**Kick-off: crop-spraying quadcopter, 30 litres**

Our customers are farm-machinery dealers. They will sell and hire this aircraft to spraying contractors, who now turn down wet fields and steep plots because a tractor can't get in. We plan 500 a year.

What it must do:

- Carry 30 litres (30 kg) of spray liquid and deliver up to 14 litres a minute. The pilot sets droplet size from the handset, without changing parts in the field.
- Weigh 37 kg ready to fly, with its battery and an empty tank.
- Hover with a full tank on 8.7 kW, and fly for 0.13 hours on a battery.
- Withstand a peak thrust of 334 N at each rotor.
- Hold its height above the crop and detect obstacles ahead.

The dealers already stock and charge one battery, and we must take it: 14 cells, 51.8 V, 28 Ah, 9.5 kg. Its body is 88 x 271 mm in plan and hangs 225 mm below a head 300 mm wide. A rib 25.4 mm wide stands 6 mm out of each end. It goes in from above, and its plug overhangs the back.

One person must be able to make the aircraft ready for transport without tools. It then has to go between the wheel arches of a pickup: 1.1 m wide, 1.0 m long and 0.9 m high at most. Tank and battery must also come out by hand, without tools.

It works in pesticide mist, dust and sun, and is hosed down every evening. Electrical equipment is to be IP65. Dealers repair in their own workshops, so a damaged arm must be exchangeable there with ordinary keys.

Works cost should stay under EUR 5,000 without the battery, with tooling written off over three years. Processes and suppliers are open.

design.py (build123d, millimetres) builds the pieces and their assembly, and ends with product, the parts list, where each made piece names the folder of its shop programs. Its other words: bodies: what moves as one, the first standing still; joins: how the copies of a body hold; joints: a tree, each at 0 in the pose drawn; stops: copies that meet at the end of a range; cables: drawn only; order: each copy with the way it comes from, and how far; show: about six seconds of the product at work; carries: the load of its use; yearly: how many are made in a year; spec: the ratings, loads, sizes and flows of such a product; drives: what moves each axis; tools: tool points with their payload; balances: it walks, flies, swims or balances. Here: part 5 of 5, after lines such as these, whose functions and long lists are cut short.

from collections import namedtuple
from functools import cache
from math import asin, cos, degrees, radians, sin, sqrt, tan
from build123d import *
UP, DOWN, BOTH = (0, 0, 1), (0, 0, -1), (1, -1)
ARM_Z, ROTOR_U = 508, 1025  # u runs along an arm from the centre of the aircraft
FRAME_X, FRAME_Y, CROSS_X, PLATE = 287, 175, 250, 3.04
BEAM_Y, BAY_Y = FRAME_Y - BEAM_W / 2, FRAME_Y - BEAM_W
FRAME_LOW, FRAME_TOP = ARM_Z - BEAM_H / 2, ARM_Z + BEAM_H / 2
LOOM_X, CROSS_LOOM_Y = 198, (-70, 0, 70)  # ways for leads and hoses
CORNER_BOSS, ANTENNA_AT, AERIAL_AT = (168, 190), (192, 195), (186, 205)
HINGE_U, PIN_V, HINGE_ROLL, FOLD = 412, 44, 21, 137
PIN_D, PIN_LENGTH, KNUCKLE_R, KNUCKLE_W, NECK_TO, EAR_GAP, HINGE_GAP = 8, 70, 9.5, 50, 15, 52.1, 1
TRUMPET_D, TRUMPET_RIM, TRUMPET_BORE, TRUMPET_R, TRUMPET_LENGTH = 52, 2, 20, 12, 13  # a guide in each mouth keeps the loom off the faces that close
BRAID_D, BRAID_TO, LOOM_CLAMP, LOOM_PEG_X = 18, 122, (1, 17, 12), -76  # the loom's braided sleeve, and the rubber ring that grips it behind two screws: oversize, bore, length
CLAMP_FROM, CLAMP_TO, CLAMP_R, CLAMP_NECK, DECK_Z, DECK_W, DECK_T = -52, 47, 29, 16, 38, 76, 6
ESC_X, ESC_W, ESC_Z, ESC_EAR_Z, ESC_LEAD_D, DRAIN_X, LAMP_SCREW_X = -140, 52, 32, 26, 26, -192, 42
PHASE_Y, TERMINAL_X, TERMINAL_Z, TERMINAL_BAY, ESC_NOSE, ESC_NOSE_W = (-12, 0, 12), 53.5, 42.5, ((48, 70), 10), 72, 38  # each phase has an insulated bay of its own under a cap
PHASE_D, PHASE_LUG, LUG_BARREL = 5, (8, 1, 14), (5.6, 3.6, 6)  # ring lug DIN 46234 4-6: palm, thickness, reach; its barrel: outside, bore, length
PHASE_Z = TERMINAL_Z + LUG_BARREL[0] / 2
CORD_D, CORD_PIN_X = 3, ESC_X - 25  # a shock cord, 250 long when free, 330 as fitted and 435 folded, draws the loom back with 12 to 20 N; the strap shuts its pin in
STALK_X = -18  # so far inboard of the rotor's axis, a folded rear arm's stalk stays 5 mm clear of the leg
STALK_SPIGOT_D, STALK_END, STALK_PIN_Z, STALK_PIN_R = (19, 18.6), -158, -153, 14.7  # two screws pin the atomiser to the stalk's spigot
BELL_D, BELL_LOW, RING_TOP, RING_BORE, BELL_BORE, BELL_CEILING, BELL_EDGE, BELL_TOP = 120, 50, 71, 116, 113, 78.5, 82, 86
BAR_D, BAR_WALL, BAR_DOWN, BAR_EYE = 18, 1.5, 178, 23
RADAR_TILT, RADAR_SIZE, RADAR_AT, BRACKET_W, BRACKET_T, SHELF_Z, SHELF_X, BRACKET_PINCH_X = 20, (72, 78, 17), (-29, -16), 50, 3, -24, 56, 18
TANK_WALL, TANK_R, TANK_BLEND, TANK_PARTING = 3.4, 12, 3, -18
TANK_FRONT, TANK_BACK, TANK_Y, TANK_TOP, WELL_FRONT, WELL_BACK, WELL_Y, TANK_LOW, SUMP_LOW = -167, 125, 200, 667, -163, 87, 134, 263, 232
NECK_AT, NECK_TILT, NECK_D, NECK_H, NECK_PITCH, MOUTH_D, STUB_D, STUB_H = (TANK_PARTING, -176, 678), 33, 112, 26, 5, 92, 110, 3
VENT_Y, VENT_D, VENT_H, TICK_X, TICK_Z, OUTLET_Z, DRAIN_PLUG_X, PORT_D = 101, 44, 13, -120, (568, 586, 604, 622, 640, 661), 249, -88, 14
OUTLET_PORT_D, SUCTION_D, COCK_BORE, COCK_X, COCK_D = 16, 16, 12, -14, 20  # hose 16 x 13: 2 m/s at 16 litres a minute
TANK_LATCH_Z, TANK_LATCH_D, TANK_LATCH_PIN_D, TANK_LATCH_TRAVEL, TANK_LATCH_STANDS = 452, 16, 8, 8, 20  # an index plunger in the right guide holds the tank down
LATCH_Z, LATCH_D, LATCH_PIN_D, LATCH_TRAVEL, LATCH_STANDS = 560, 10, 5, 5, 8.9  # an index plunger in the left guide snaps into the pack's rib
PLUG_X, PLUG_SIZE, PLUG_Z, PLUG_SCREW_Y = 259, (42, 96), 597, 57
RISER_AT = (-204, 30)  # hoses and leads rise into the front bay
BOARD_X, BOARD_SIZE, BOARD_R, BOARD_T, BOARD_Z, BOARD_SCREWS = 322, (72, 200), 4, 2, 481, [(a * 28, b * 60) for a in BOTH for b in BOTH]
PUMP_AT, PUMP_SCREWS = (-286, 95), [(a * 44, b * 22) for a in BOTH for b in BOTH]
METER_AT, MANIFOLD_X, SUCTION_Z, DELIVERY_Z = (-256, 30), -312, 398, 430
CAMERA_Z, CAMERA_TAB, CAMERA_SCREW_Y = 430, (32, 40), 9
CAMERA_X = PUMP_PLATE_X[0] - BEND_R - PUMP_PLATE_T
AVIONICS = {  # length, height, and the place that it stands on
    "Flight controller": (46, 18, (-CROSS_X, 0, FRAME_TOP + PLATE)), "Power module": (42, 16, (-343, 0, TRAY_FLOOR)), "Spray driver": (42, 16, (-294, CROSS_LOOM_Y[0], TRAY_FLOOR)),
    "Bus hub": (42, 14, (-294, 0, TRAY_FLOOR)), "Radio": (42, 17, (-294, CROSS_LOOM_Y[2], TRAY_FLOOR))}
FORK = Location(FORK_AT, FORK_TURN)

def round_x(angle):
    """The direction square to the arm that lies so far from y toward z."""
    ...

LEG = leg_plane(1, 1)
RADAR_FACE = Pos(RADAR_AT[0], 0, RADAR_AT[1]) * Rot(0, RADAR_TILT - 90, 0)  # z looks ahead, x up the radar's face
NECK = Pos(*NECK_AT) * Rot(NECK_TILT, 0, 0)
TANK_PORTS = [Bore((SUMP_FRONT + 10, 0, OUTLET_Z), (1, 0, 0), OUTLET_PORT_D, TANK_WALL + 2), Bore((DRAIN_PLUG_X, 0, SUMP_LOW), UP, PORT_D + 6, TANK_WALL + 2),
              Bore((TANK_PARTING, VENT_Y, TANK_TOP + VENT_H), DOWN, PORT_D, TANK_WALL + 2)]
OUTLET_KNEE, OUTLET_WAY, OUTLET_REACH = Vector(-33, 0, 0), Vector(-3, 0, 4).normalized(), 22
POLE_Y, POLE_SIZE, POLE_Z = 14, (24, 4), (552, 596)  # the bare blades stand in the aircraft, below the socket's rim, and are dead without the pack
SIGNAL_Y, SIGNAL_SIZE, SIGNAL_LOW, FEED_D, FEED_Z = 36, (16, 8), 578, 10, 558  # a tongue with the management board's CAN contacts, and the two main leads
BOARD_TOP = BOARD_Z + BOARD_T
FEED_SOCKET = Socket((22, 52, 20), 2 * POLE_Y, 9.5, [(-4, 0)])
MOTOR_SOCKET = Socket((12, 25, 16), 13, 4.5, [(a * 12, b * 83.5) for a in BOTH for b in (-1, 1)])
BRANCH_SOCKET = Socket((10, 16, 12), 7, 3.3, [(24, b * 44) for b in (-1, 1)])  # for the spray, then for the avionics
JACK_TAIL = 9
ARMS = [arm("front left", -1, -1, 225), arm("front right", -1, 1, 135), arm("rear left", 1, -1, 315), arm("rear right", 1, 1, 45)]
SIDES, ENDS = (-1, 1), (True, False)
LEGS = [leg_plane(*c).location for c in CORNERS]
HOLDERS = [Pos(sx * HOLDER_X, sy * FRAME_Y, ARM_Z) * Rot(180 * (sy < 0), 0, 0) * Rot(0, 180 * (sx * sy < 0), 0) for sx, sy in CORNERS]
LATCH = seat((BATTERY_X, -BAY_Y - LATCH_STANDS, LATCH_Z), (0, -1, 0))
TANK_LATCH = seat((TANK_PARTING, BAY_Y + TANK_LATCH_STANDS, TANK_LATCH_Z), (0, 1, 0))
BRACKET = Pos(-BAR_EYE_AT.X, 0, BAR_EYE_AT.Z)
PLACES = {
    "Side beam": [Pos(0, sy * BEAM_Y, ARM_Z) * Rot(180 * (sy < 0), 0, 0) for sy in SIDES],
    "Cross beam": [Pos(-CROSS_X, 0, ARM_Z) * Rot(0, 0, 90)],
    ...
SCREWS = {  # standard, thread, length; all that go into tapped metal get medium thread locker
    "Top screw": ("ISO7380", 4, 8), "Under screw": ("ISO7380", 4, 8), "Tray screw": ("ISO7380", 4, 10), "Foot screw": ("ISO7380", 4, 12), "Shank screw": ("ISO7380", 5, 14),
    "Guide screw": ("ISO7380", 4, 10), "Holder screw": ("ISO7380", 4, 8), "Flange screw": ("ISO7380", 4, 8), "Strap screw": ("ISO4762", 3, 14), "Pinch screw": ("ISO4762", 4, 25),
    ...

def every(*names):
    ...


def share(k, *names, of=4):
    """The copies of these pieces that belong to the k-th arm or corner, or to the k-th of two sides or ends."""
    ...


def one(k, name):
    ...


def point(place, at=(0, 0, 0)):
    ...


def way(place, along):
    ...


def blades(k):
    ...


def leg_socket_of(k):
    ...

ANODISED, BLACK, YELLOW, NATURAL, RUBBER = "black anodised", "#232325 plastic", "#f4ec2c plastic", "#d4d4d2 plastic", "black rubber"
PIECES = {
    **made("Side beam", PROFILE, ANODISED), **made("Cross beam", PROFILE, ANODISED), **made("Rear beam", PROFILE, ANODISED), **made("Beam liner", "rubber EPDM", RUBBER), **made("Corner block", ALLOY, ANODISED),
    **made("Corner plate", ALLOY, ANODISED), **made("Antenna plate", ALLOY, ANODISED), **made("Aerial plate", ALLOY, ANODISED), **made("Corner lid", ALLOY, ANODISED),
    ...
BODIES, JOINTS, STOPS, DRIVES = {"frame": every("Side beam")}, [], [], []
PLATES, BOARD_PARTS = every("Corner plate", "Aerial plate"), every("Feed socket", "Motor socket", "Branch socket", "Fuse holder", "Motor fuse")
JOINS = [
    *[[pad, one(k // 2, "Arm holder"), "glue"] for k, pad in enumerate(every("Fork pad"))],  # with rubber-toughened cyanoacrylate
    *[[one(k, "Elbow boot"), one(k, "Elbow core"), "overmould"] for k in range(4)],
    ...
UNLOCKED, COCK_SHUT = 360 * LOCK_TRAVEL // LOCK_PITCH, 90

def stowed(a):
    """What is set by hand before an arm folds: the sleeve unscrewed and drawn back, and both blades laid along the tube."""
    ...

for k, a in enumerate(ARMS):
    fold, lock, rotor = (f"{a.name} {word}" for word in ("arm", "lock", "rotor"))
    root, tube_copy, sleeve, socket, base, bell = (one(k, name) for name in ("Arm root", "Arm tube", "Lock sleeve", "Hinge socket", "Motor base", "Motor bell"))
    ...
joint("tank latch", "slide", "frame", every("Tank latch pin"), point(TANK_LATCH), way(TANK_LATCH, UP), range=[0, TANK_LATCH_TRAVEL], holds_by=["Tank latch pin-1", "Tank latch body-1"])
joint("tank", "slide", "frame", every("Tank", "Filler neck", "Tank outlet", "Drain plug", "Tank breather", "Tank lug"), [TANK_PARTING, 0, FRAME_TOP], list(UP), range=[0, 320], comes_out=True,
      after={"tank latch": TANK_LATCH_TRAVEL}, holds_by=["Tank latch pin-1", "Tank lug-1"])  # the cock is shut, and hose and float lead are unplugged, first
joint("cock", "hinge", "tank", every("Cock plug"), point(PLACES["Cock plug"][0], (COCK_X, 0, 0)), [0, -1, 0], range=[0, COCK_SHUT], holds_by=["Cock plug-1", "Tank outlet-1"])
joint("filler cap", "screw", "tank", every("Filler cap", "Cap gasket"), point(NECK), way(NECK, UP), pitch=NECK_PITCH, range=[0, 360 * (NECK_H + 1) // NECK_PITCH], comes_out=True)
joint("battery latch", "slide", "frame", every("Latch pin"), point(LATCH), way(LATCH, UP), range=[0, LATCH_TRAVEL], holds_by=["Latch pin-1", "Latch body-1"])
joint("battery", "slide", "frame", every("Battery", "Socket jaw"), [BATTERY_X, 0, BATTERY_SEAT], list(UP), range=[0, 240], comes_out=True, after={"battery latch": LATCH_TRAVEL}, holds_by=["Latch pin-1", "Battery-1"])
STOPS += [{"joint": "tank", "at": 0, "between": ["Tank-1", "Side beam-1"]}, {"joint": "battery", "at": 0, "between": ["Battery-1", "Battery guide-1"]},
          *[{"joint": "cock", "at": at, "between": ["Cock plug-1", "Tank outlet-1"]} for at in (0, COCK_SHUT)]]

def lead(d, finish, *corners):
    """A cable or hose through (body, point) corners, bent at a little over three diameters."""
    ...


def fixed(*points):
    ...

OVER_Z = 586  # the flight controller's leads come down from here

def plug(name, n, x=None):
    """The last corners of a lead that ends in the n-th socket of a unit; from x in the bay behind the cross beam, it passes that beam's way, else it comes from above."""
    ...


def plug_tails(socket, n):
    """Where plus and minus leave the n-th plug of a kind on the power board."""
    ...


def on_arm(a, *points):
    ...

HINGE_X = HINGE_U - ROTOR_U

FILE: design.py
SLACK_FROM, SLACK_TURNS, SLACK_PITCH, SLACK_R = HINGE_X + BRAID_TO + 26, 3, 84, 19  # a coil with 150 mm of slack, of which the fold draws out 105 at most
Strand = namedtuple("Strand", "z bundle phase tail")  # its height in the frame; its place in the braided sleeve, in the coil, and past the cord's pin
PLUS, MINUS = Strand(5.5, (-3.1, 2.3), 162, (-5, 5.5)), Strand(-0.5, (3.1, 2.3), 18, (5, 5.5))
SIGNAL, SPRAY, LIQUID = Strand(11, (0, 6.4), 90, (0, 12)), Strand(-11.5, (-5.6, -2), 234, (-8, -6)), Strand(-6, (0, -4.2), 306, (0, -9))


def in_braid(a, y=0, z=0, first=LOOM_PEG_X - 2, last=BRAID_TO):
    """From the loom's clamp through both guides into the tube."""
    throat = HINGE_GAP + TRUMPET_LENGTH
    return [*fixed(*[point(a.head, (HINGE_X + x, y, z)) for x in (first, -throat)]), *on_arm(a, *[(HINGE_X + x, y, z) for x in (throat, last)])]


def along_arm(a, strand, x=LOOM_X):
    """From the corner's room across the hinge, then in a coil along the tube."""
    coil = [Vector(SLACK_FROM + n * SLACK_PITCH / 6, 0, 0) + round_x(strand.phase + 60 * n) * SLACK_R for n in range(6 * SLACK_TURNS + 1)]
    return [*fixed((a.sx * x, a.sy * x, ARM_Z + strand.z)), *in_braid(a, *strand.bundle, LOOM_PEG_X - 24, BRAID_TO + 6), *on_arm(a, *coil, (CORD_PIN_X - 15, *strand.tail))]


def from_bay(a, strand):
    """A signal lead or hose leaves the front bay through the side beam; to a rear arm it runs along inside it."""
    x, z = LOOM_X + 4 * (a.sx < 0), ARM_Z + strand.z
    in_beam = [] if a.sx < 0 else [(s * x, a.sy * BEAM_Y, z) for s in SIDES]
    return [*fixed((-x, a.sy * 122, z), *in_beam), *along_arm(a, strand, x)]


def through_beam(sy, dy, dz, x):
    """From the rear bay, inside a side beam, into the front bay."""
    lane = (sy * (BEAM_Y + dy), ARM_Z + dz)
    return fixed((BOARD_X + 36, sy * 132, 545), (BOARD_X + 12, *lane), (-110, *lane), (-150, sy * BEAM_Y, ARM_Z + 2), (x, sy * BEAM_Y, ARM_Z + 2))


def riser(sy, dx, dy, *below):
    """Up through the front tray from below."""
    x, y = RISER_AT[0] + dx, sy * (RISER_AT[1] + dy)
    return fixed(*below[:-1], (x, y, below[-1]), (x, y, ARM_Z - 14))


def from_camera(sy):
    """Its video leaves on the right, its supply comes in on the left."""
    return riser(sy, -7, -9, (CAMERA_X, sy * 36, CAMERA_Z), (-345, sy * 36, CAMERA_Z), (-310, sy * 11, 445), (-228, sy * 11, 445), 445)


# Supply rails
#   51.8 V (60.9 V full), 180 A in hover, 360 A at the motors' rating, 480 A for seconds: battery, socket (400 A, 600 A for 10 s), two leads of 35 mm2, feed plug (400 A, 600 A for 10 s), power board
#   51.8 V, 45 A each in hover, held to 115 A by the controller: power board, motor fuse (150 A), motor plug (150 A), two leads of 8 mm2, speed controller, three phase leads with lugs (150 A), stator; each controller feeds its lamp
#   51.8 V, 19 A, 23 A on a low pack: power board, spray fuse (40 A), branch plug, twin lead of 4 mm2, spray driver; from there, switched and fused singly, each pump (3 A) and each atomiser (3 A), with a PWM core
#   51.8 V, 2 A: power board, avionics fuse (5 A), branch plug, twin lead of 0.75 mm2, power module
#   12 V, 8 A: power module, flight controller; from there bus hub, radio, camera, radars, flow meters and float switch
#   Signals: CAN from the flight controller to the battery, the spray driver and the bus hub, and from the hub to each speed controller, radar and flow meter; antennas to the flight controller, aerials to the radio
#   Stop: the handset disarms the controllers and the spray driver; the battery's own switch, or lifting it out, cuts all drives
# An arm's leads and hose have no joint between its controller and their plugs under the covers; it comes off with its socket, and with them
RED, WIRE, HOSE = "red rubber", RUBBER, "#e4e6e6 plastic"
CABLES = []
for colour, (x, y, z) in zip((RED, WIRE), plug_tails(FEED_SOCKET, 0)):
    CABLES.append(lead(FEED_D, colour, *fixed((PLUG_X + POLE_SIZE[0] / 2, y, FEED_Z), (x, y, FEED_Z), (x, y, z))))

for k, a in enumerate(ARMS):
    lane = a.sy * (BEAM_Y + a.sx * 3.5)
    for colour, strand, tail, top, back_x in zip((RED, WIRE), (PLUS, MINUS), plug_tails(MOTOR_SOCKET, k), (562, 554), (0, 7)):
        x, z = tail.X + back_x, ARM_Z + strand.z
        CABLES.append(lead(6, colour, *fixed(tail, (tail.X, tail.Y, top), (x, lane, top), (x, lane, z), (a.sx * LOOM_X, lane, z)), *along_arm(a, strand),
                           *on_arm(a, (ESC_X + 3, *strand.tail), (ESC_X + 3, strand.tail[0], ESC_Z + 2))))
    CABLES += [lead(4, WIRE, *plug("Bus hub", (0, 4, 1, 3)[k], -LOOM_X - 14 - 5 * (a.sx < 0))[::-1], *from_bay(a, SIGNAL), *on_arm(a, (ESC_X - 3, *SIGNAL.tail), (ESC_X - 3, 0, ESC_Z + 2))),
               lead(3, WIRE, *plug("Spray driver", k, -LOOM_X - 22 - 4 * (a.sx < 0))[::-1], *from_bay(a, SPRAY), *on_arm(a, (-70, *SPRAY.tail), (STALK_X + 4.2, 0, -6), (STALK_X + 4.2, 0, STALK_END)))]
    x, y = RISER_AT[0] + a.sx * 2, a.sy * (METER_AT[1] - a.sx * 6.5)
    CABLES += [lead(8, HOSE, *fixed((METER_AT[0] + 24, y, DELIVERY_Z), (x, y, DELIVERY_Z), (x, y, ARM_Z + LIQUID.z)), *from_bay(a, LIQUID),
                    *on_arm(a, (ESC_X, *LIQUID.tail), (-70, 0, 0), (STALK_X - 1.6, 0, 0), (STALK_X - 1.6, 0, STALK_END))),
               lead(BRAID_D, "black fabric", *in_braid(a))]
    CABLES += [lead(PHASE_D, WIRE, *on_arm(a, (ESC_X + TERMINAL_X + PHASE_LUG[2], y, PHASE_Z), (-66, y, PHASE_Z), (-57, 0.8 * y, PHASE_Z - 0.6), (-49, 0.7 * y, BELL_LOW - 4))) for y in PHASE_Y]
    CABLES.append(lead(3, WIRE, *on_arm(a, (ESC_X + 8, 0, ESC_Z + 2), (ESC_X + 8, 0, 11), (CLAMP_TO - 10, 0, 11))))
for d, (x, y), sy, unit, n in zip((7, 4), BRANCH_SOCKET.at, SIDES, ("Spray driver", "Power module"), (5, 2)):
    rise = [(BOARD_X + x, y, z) for z in (BOARD_TOP + 2 * BRANCH_SOCKET.size[2], 545)]
    CABLES.append(lead(d, WIRE, *fixed(*rise), *through_beam(sy, -3.5, -14, -LOOM_X - 3), *plug(unit, n, -LOOM_X - 3)))
CABLES.append(lead(3, WIRE, *fixed((PLUG_X + PLUG_SIZE[0] / 2, SIGNAL_Y, 572), (BOARD_X + 36, SIGNAL_Y, 572)), *through_beam(1, 3.5, -14, 4 - LOOM_X),
                   *fixed((4 - LOOM_X, 110, ARM_Z + 2), (4 - LOOM_X, 60, OVER_Z)), *plug("Flight controller", 3)))
SUCTION = Vector(TANK_PORTS[0].at) + OUTLET_KNEE
CABLES.append(lead(SUCTION_D, HOSE, *fixed(SUCTION + OUTLET_WAY * OUTLET_REACH, SUCTION + OUTLET_WAY * ((SUCTION_Z - SUCTION.Z) / OUTLET_WAY.Z), (MANIFOLD_X + 24, 0, SUCTION_Z))))
COAX_X = -LOOM_X - 9
for n, sy in enumerate(SIDES):
    port = sy * (PUMP_AT[1] - 33)
    CABLES += [lead(12, HOSE, *fixed((MANIFOLD_X, sy * 26, SUCTION_Z), (MANIFOLD_X, port, SUCTION_Z))), lead(8, HOSE, *fixed((METER_AT[0], port, DELIVERY_Z), (METER_AT[0], sy * (METER_AT[1] + 19), DELIVERY_Z))),
               lead(4, WIRE, *riser(sy, 7, 8, (PUMP_AT[0] + 50, sy * PUMP_AT[1], 434), (RISER_AT[0] + 7, sy * PUMP_AT[1], 434), 434), *plug("Spray driver", 6 + n, RISER_AT[0] - 8)),
               lead(3, WIRE, *riser(sy, -10, 0, (METER_AT[0] + 17, sy * METER_AT[1], 444), 444), *plug("Bus hub", 5 + 4 * n, RISER_AT[0] - 16)),
               lead(2.5, WIRE, *fixed((-ANTENNA_AT[0], sy * ANTENNA_AT[1], FRAME_TOP + PLATE - JACK_TAIL), (-ANTENNA_AT[0], sy * ANTENNA_AT[1], ARM_Z + 6), (COAX_X, sy * 181, ARM_Z + 6), (COAX_X, sy * 125, ARM_Z + 6),
                                      (COAX_X, sy * 70, OVER_Z)), *plug("Flight controller", 4 * n)),
               lead(2.5, WIRE, *fixed((-AERIAL_AT[0], sy * AERIAL_AT[1], FRAME_LOW + JACK_TAIL), (-AERIAL_AT[0], sy * AERIAL_AT[1], ARM_Z - 2), (COAX_X, sy * 184, ARM_Z), (COAX_X, sy * 135, ARM_Z)),
                    *plug("Radio", 4 * n, COAX_X))]
GLANDS = point(BRACKET * RADAR_FACE, (-10, -10 - RADAR_SIZE[1] / 2, 6)), point(BRACKET, (34, 42, SHELF_Z - BRACKET_T - 10))
CABLES += [
    lead(3, WIRE, *riser(-1, 10, -2, GLANDS[0], Vector(GLANDS[0]) - (0, 12, 0), (-250, -50, 296), (RISER_AT[0] + 10, -30, 330), 400), *plug("Bus hub", 6, RISER_AT[0] - 6)),
    lead(3, WIRE, *riser(1, 10, -2, GLANDS[1], Vector(GLANDS[1]) + (0, 16, 0), (RISER_AT[0] + 10, 30, 330), 400), *plug("Bus hub", 8, RISER_AT[0] - 6)),
    lead(3, WIRE, *from_camera(1), *plug("Radio", 1, RISER_AT[0] - 16)),
    lead(3, WIRE, *from_camera(-1), *fixed((-211, 0, OVER_Z)), *plug("Flight controller", 2)),
    # The float switch's lead passes the cock on the side that has no lever
    lead(2.5, WIRE, *riser(1, 9, -8, (DRAIN_PLUG_X - 15, 4, SUMP_LOW - 7), (-128, 16, SUMP_LOW - 5), (-185, 16, 310), 380), *fixed((-200, -11, OVER_Z)), *plug("Flight controller", 1)),
    *[lead(3, WIRE, *plug(name, n)[::-1], *plug("Flight controller", m)) for name, n, m in (("Spray driver", 9, 5), ("Power module", 6, 6), ("Bus hub", 7, 7), ("Radio", 5, 9))]]


def put(copies, come=UP, travel=None):
    return {"put": [copies] if isinstance(copies, str) else copies, "from": list(come), "travel": travel or 40}


def start(copies):
    return {"put": [copies] if isinstance(copies, str) else copies}


def driven(copies, travel=None):
    """Screws, nuts, inserts and grommets go in along their own axes, those with one direction in one step."""
    steps = {}
    for copy in copies:
        name, _, n = copy.rpartition("-")
        out = tuple(round(v, 4) + 0.0 for v in way(PLACES[name][int(n) - 1], UP))
        steps.setdefault(out, put([], out, travel or SCREWS[name][2] + 2))["put"].append(copy)
    return list(steps.values())


def group(name, steps, come, travel):
    return [{"group": name, "steps": steps}, put("@" + name, come, travel)]


def back(vector):
    return [-v for v in vector]


def motor_steps(k):
    outer, inner = share(k, "Bearing outer ring"), share(k, "Bearing inner ring")
    rotor_steps = [start(one(k, "Motor bell")), put(one(k, "Motor shaft"), UP, 52), put(one(k, "Magnet ring"), DOWN, 40)]
    return [start(one(k, "Motor base")), put([outer[1], inner[1]], DOWN), put(share(k, "Bearing spacer", "Inner spacer"), DOWN), put([outer[0], inner[0]], DOWN), put(one(k, "Bore circlip"), DOWN, 10), put(one(k, "Stator")),
            *group(f"{ARMS[k].name} bell", rotor_steps, UP, 45), *driven(share(k, "End washer"), 10), *driven(share(k, "End screw"))]


def propeller_steps(k):
    """Washers, blades, yoke and springs are stacked on the hub, and the pivots screwed through them from above into the nuts that it holds."""
    washers, springs = share(k, "Blade washer"), share(k, "Disc spring")
    return [start(one(k, "Propeller hub")), put(share(k, "Pivot nut"), DOWN, 12), put(washers[:2]), put(blades(k)), put(washers[2:]), put(one(k, "Blade yoke")), put(share(k, "Pivot washer")),
            put(springs[:2]), put(springs[2:]), *driven(share(k, "Pivot screw"), 45)]


def arm_steps(k):
    """The loom is drawn through with its cord; the socket and the loom's clamp are threaded over its free end last."""
    a, (socket_guide, root_guide) = ARMS[k], share(k, "Loom guide")
    out = way(a.head, (1, 0, 0))
    sleeve = [start(one(k, "Lock sleeve")), put(one(k, "Sleeve ring"), out, 12), *driven(share(k, "Sleeve pad"), 10), *driven(share(k, "Pad screw"))]
    socket = [start(one(k, "Hinge socket")), put(socket_guide, out, 80), *driven(share(k, "Loom peg"))]
    return [start(one(k, "Arm root")), *driven(share(k, "Hinge bush"), 12), put(one(k, "Arm tube"), out, 75), *driven(share(k, "Tube pin"), 12), *group(f"{a.name} sleeve", sleeve, out, 680),
            *driven(share(k, "Cord pin"), 55), {"put": share(k, "Loom cord"), "in_place": "tied"}, put(root_guide, back(out), 30),
            put(one(k, "Controller strap"), DOWN, 55), put(one(k, "Speed controller")), *driven(share(k, "Strap screw")),
            put(one(k, "Motor clamp"), out, 110), put(one(k, "Arm lamp"), out, 20), *driven(share(k, "Lamp screw", "Pinch screw")), *group(f"{a.name} motor", motor_steps(k), UP, 40), *driven(share(k, "Motor screw")),
            put(share(k, "Phase lug"), UP, 30), *driven(share(k, "Terminal screw"), 30), put(one(k, "Terminal cap"), UP, 20),
            put(one(k, "Stalk mount"), DOWN), *driven(share(k, "Mount screw")), put(one(k, "Hose bush"), DOWN, 45), put(one(k, "Stalk"), DOWN),
            *driven(share(k, "Stalk screw"), 25), put(share(k, "Atomiser body", "Atomiser disc"), DOWN), *driven(share(k, "Atomiser screw")),
            *group(f"{a.name} socket", socket, back(out), 70), *driven(share(k, "Hinge pin"), 85), *driven(share(k, "Hinge washer"), 14), *driven(share(k, "Hinge nut"), 14), put(one(k, "Loom clamp"), back(out), 55)]


def gear_steps(n):
    steps = [start(one(n, "Skid"))]
    for k in (n, n + 2):
        along, up = [ARMS[k].sx, 0, 0], way(LEGS[k], UP)
        steps += [put(one(k, "Skid collar"), along, 60), *group(f"{ARMS[k].name} elbow", [start(one(k, "Elbow core")), put(one(k, "Elbow boot"))], along, 60),
                  put(one(k, "Leg"), up, 60), *driven(share(k, "Elbow screw")), put(one(k, "Leg clamp"), up, BAR_DOWN + 10), put(leg_socket_of(k), up, 45),
                  *driven(share(k, "Leg bolt", "Clamp bolt")), *driven(share(k, "Leg nut", "Clamp nut"), 12)]
    return steps


def bar_steps(n):
    radars = [start("Radar bracket-1"), put("Obstacle radar-1", way(RADAR_FACE, UP)), *driven(every("Radar screw")[:4] + every("Radome screw")), put("Terrain radar-1", DOWN), *driven(every("Radar screw")[4:])]
    return [start(one(n, "Crossbar")), *([] if n else [*group("radars", radars, (0, 1, 0), 230), *driven(every("Bracket screw"))]), *[put(one(2 * n + m, "Bar end"), (0, sy, 0), 30) for m, sy in enumerate(SIDES)]]


def plate_steps(name, first_jack, come):
    """The two front plates get their jacks first."""
    return [step for n in range(2) for step in group(f"{name.lower()} {n + 1}", [start(one(n, name)), put(one(first_jack + n, "Coax jack"), back(come), 15), put(one(first_jack + n, "Jack nut"), come, 12)], come, 20)]


BOARD_STEPS = [start("Power board-1"), put(BOARD_PARTS, UP, 10), {"put": ["Potting-1"], "in_place": "poured"}, put(every("Spray fuse", "Avionics fuse"), UP, 15), put(every("Fuse cap"), UP, 20)]
PUMP_STEPS = [start("Pump plate-1"), put("Camera-1", (-1, 0, 0)), put(every("Camera window"), (-1, 0, 0), 10), *driven(every("Camera screw")),
              put(every("Pump", "Flow meter", "Suction tee"), DOWN), *driven(every("Pump screw", "Apron screw")), put(every("Pump damper"), UP, 20), put(every("Damper sleeve"), UP, 20), put(every("Hanger washer")[:4], UP, 10)]
TANK_STEPS = [start("Tank-1"), put(every("Tank outlet", "Cock plug"), (-1, 0, 0), 12), put("Drain plug-1", DOWN), put("Tank breather-1", UP, 10), put("Tank lug-1", (0, 1, 0), 10), put("Filler neck-1", way(NECK, UP), 10),
              *group("cap", [start("Filler cap-1"), put("Cap gasket-1", way(NECK, DOWN), 35)], way(NECK, UP), 35)]
ORDER = [  # as each arm goes in, its leads and hose are led from the socket into the side beam through the corner's hand hole, and get their plugs in the bays
    start("Side beam-1"), put(every("Cross beam", "Rear beam"), UP, 70), put("Side beam-2", (0, 1, 0)), *driven(every("Grommet")[:-2], 10), put(every("Beam liner"), (1, 0, 0), 10),
    *[put(one(k, "Corner block"), (0, a.sy, 0), 20) for k, a in enumerate(ARMS)], *driven(every("Flange screw")),
    put(every("Corner plate")), *plate_steps("Aerial plate", 2, DOWN), put(every("Aerial plate")[2:], DOWN), *driven(every("Frame pin"), 12), *driven(every("Top screw", "Under screw")),
    put(every("Nose rail"), (-1, 0, 0), 10), put(every("Tail rail"), (1, 0, 0), 20), *driven(every("Rail screw")),
    put(every("Key guide", "Tank guide", "Latch guide", "Battery guide"), UP, 70), *driven(every("Guide screw")),
    *group("latch", [start(every("Latch body", "Latch pin")), put("Latch nut-1", way(LATCH, DOWN), 20)], way(LATCH, UP), 15),
    *group("tank latch", [start(every("Tank latch body", "Tank latch pin")), put("Tank latch nut-1", way(TANK_LATCH, DOWN), 30)], way(TANK_LATCH, UP), 20),
    *[step for k, a in enumerate(ARMS) for step in (put(one(k, "Arm holder"), (0, a.sy, 0)), put(share(k, "Fork pad"), way(HOLDERS[k] * Plane.YZ.location * FORK, (1, 0, 0)), 20))], *driven(every("Holder screw")),
    put("Controller plate-1"), *driven(every("Plate screw")), put("Damping pad-1"), put("Flight controller-1"),
    *group("front tray", [start("Front tray-1"), *driven(every("Cover insert")[:4], 8), *driven(every("Grommet")[-2:], 10), put("Front seal-1"), put(every("Damping pad")[1:]), put(every(*AVIONICS)[1:])], DOWN, 60),
    *group("rear tray", [start("Rear tray-1"), *driven(every("Cover insert")[4:], 8), put("Rear seal-1"), *group("power board", BOARD_STEPS, UP, 40), *driven(every("Board screw"))], DOWN, 60),
    *driven(every("Tray screw")), *group("pump module", PUMP_STEPS, DOWN, 40), put(every("Hanger washer")[4:], DOWN, 10), *driven(every("Hanger screw")),
    *[step for n in range(2) for step in group(f"gear {n + 1}", gear_steps(n), DOWN, 40)], *driven(every("Foot screw")),
    *[step for n, sx in enumerate(SIDES) for step in group(f"crossbar {n + 1}", bar_steps(n), Vector(sx * -LEG.z_dir.X, 0, -LEG.z_dir.Z).normalized(), 70)], *driven(every("Clamp screw")),
    put(every("Battery socket", "Battery blade", "Socket seal")), *driven(every("Socket screw")),
    *[step for k, a in enumerate(ARMS) for step in group(f"{a.name} arm", arm_steps(k), way(a.head, (1, 0, 0)), 50)], *driven(every("Shank screw")[8:]),
    *plate_steps("Antenna plate", 0, UP), *[put(one(n, "Corner lid"), (0, sy, 0), 30) for n, sy in enumerate(SIDES)], *driven(every("Lid screw") + every("Shank screw")[:8]), put(every("Antenna"), UP, 12), put(every("Whip aerial"), DOWN, 12),
    put(every("Feed plug", "Motor plug", "Branch plug"), UP, 15),
    put(every("Front cover", "Rear cover"), UP, 120), *[put(one(n, "Hatch"), (sx, 0, 0), 10) for n, sx in enumerate(SIDES)], *driven(every("Hatch screw", "Cover screw")),
    {"group": "tank", "steps": TANK_STEPS}, {**put("@tank", UP, 460), "aside": {"Tank latch pin-1": [0, TANK_LATCH_TRAVEL, 0]}},
    *[step for k, a in enumerate(ARMS) for step in group(f"{a.name} propeller", propeller_steps(k), UP, 20)], *driven(every("Hub screw"), 40),
    {**put(every("Battery", "Socket jaw"), UP, 330), "aside": {"Latch pin-1": [0, -LATCH_TRAVEL, 0]}}]

SHOW = [
    {"move": {f"{a.name} {part}": a.hand * turns * 360 for a in ARMS for part, turns in (("rotor", 4), ("atomiser", 8))}, "seconds": 2.6, "steady": True},
    {"move": {name: value for a in ARMS for name, value in stowed(a).items()}, "seconds": 1.4},
    {"move": {f"{a.name} arm": FOLD for a in ARMS[2:]}, "seconds": 1.2},
    {"move": {f"{a.name} arm": FOLD for a in ARMS[:2]}, "seconds": 1.2}]

PEAK_THRUST = 334  # newtons at one rotor

product = {
    "name": "Crop-spraying quadcopter", "yearly": 500, "pieces": PIECES, "bodies": BODIES, "joins": JOINS, "joints": JOINTS, "stops": STOPS,
    "drives": DRIVES, "cables": CABLES, "order": ORDER, "show": SHOW, "balances": True,
    "tools": [{"on": "Tank-1", "at": [TANK_PARTING, 0, FRAME_LOW], "payload_kg": 30}], "carries": [{"on": ["Tank-1"], "newtons": 295}],
    "spec": {"grams": 37000, "size": [None, None, 745], "volts": 51.8, "watts": 8700, "ip": 65, "run_hours": 0.13,
             "loads": [{"on": hub, "newtons": PEAK_THRUST, "way": list(UP)} for hub in every("Propeller hub")[::2]],
             "flows": [{"of": "water", "bar": 0.05, "in": point(NECK, (0, 0, STUB_H)), "out": list(SUCTION + OUTLET_WAY * (OUTLET_REACH - 2)), "bore": COCK_BORE - 1, "open": {"cock": 0}, "shut": {"cock": COCK_SHUT}}]}}
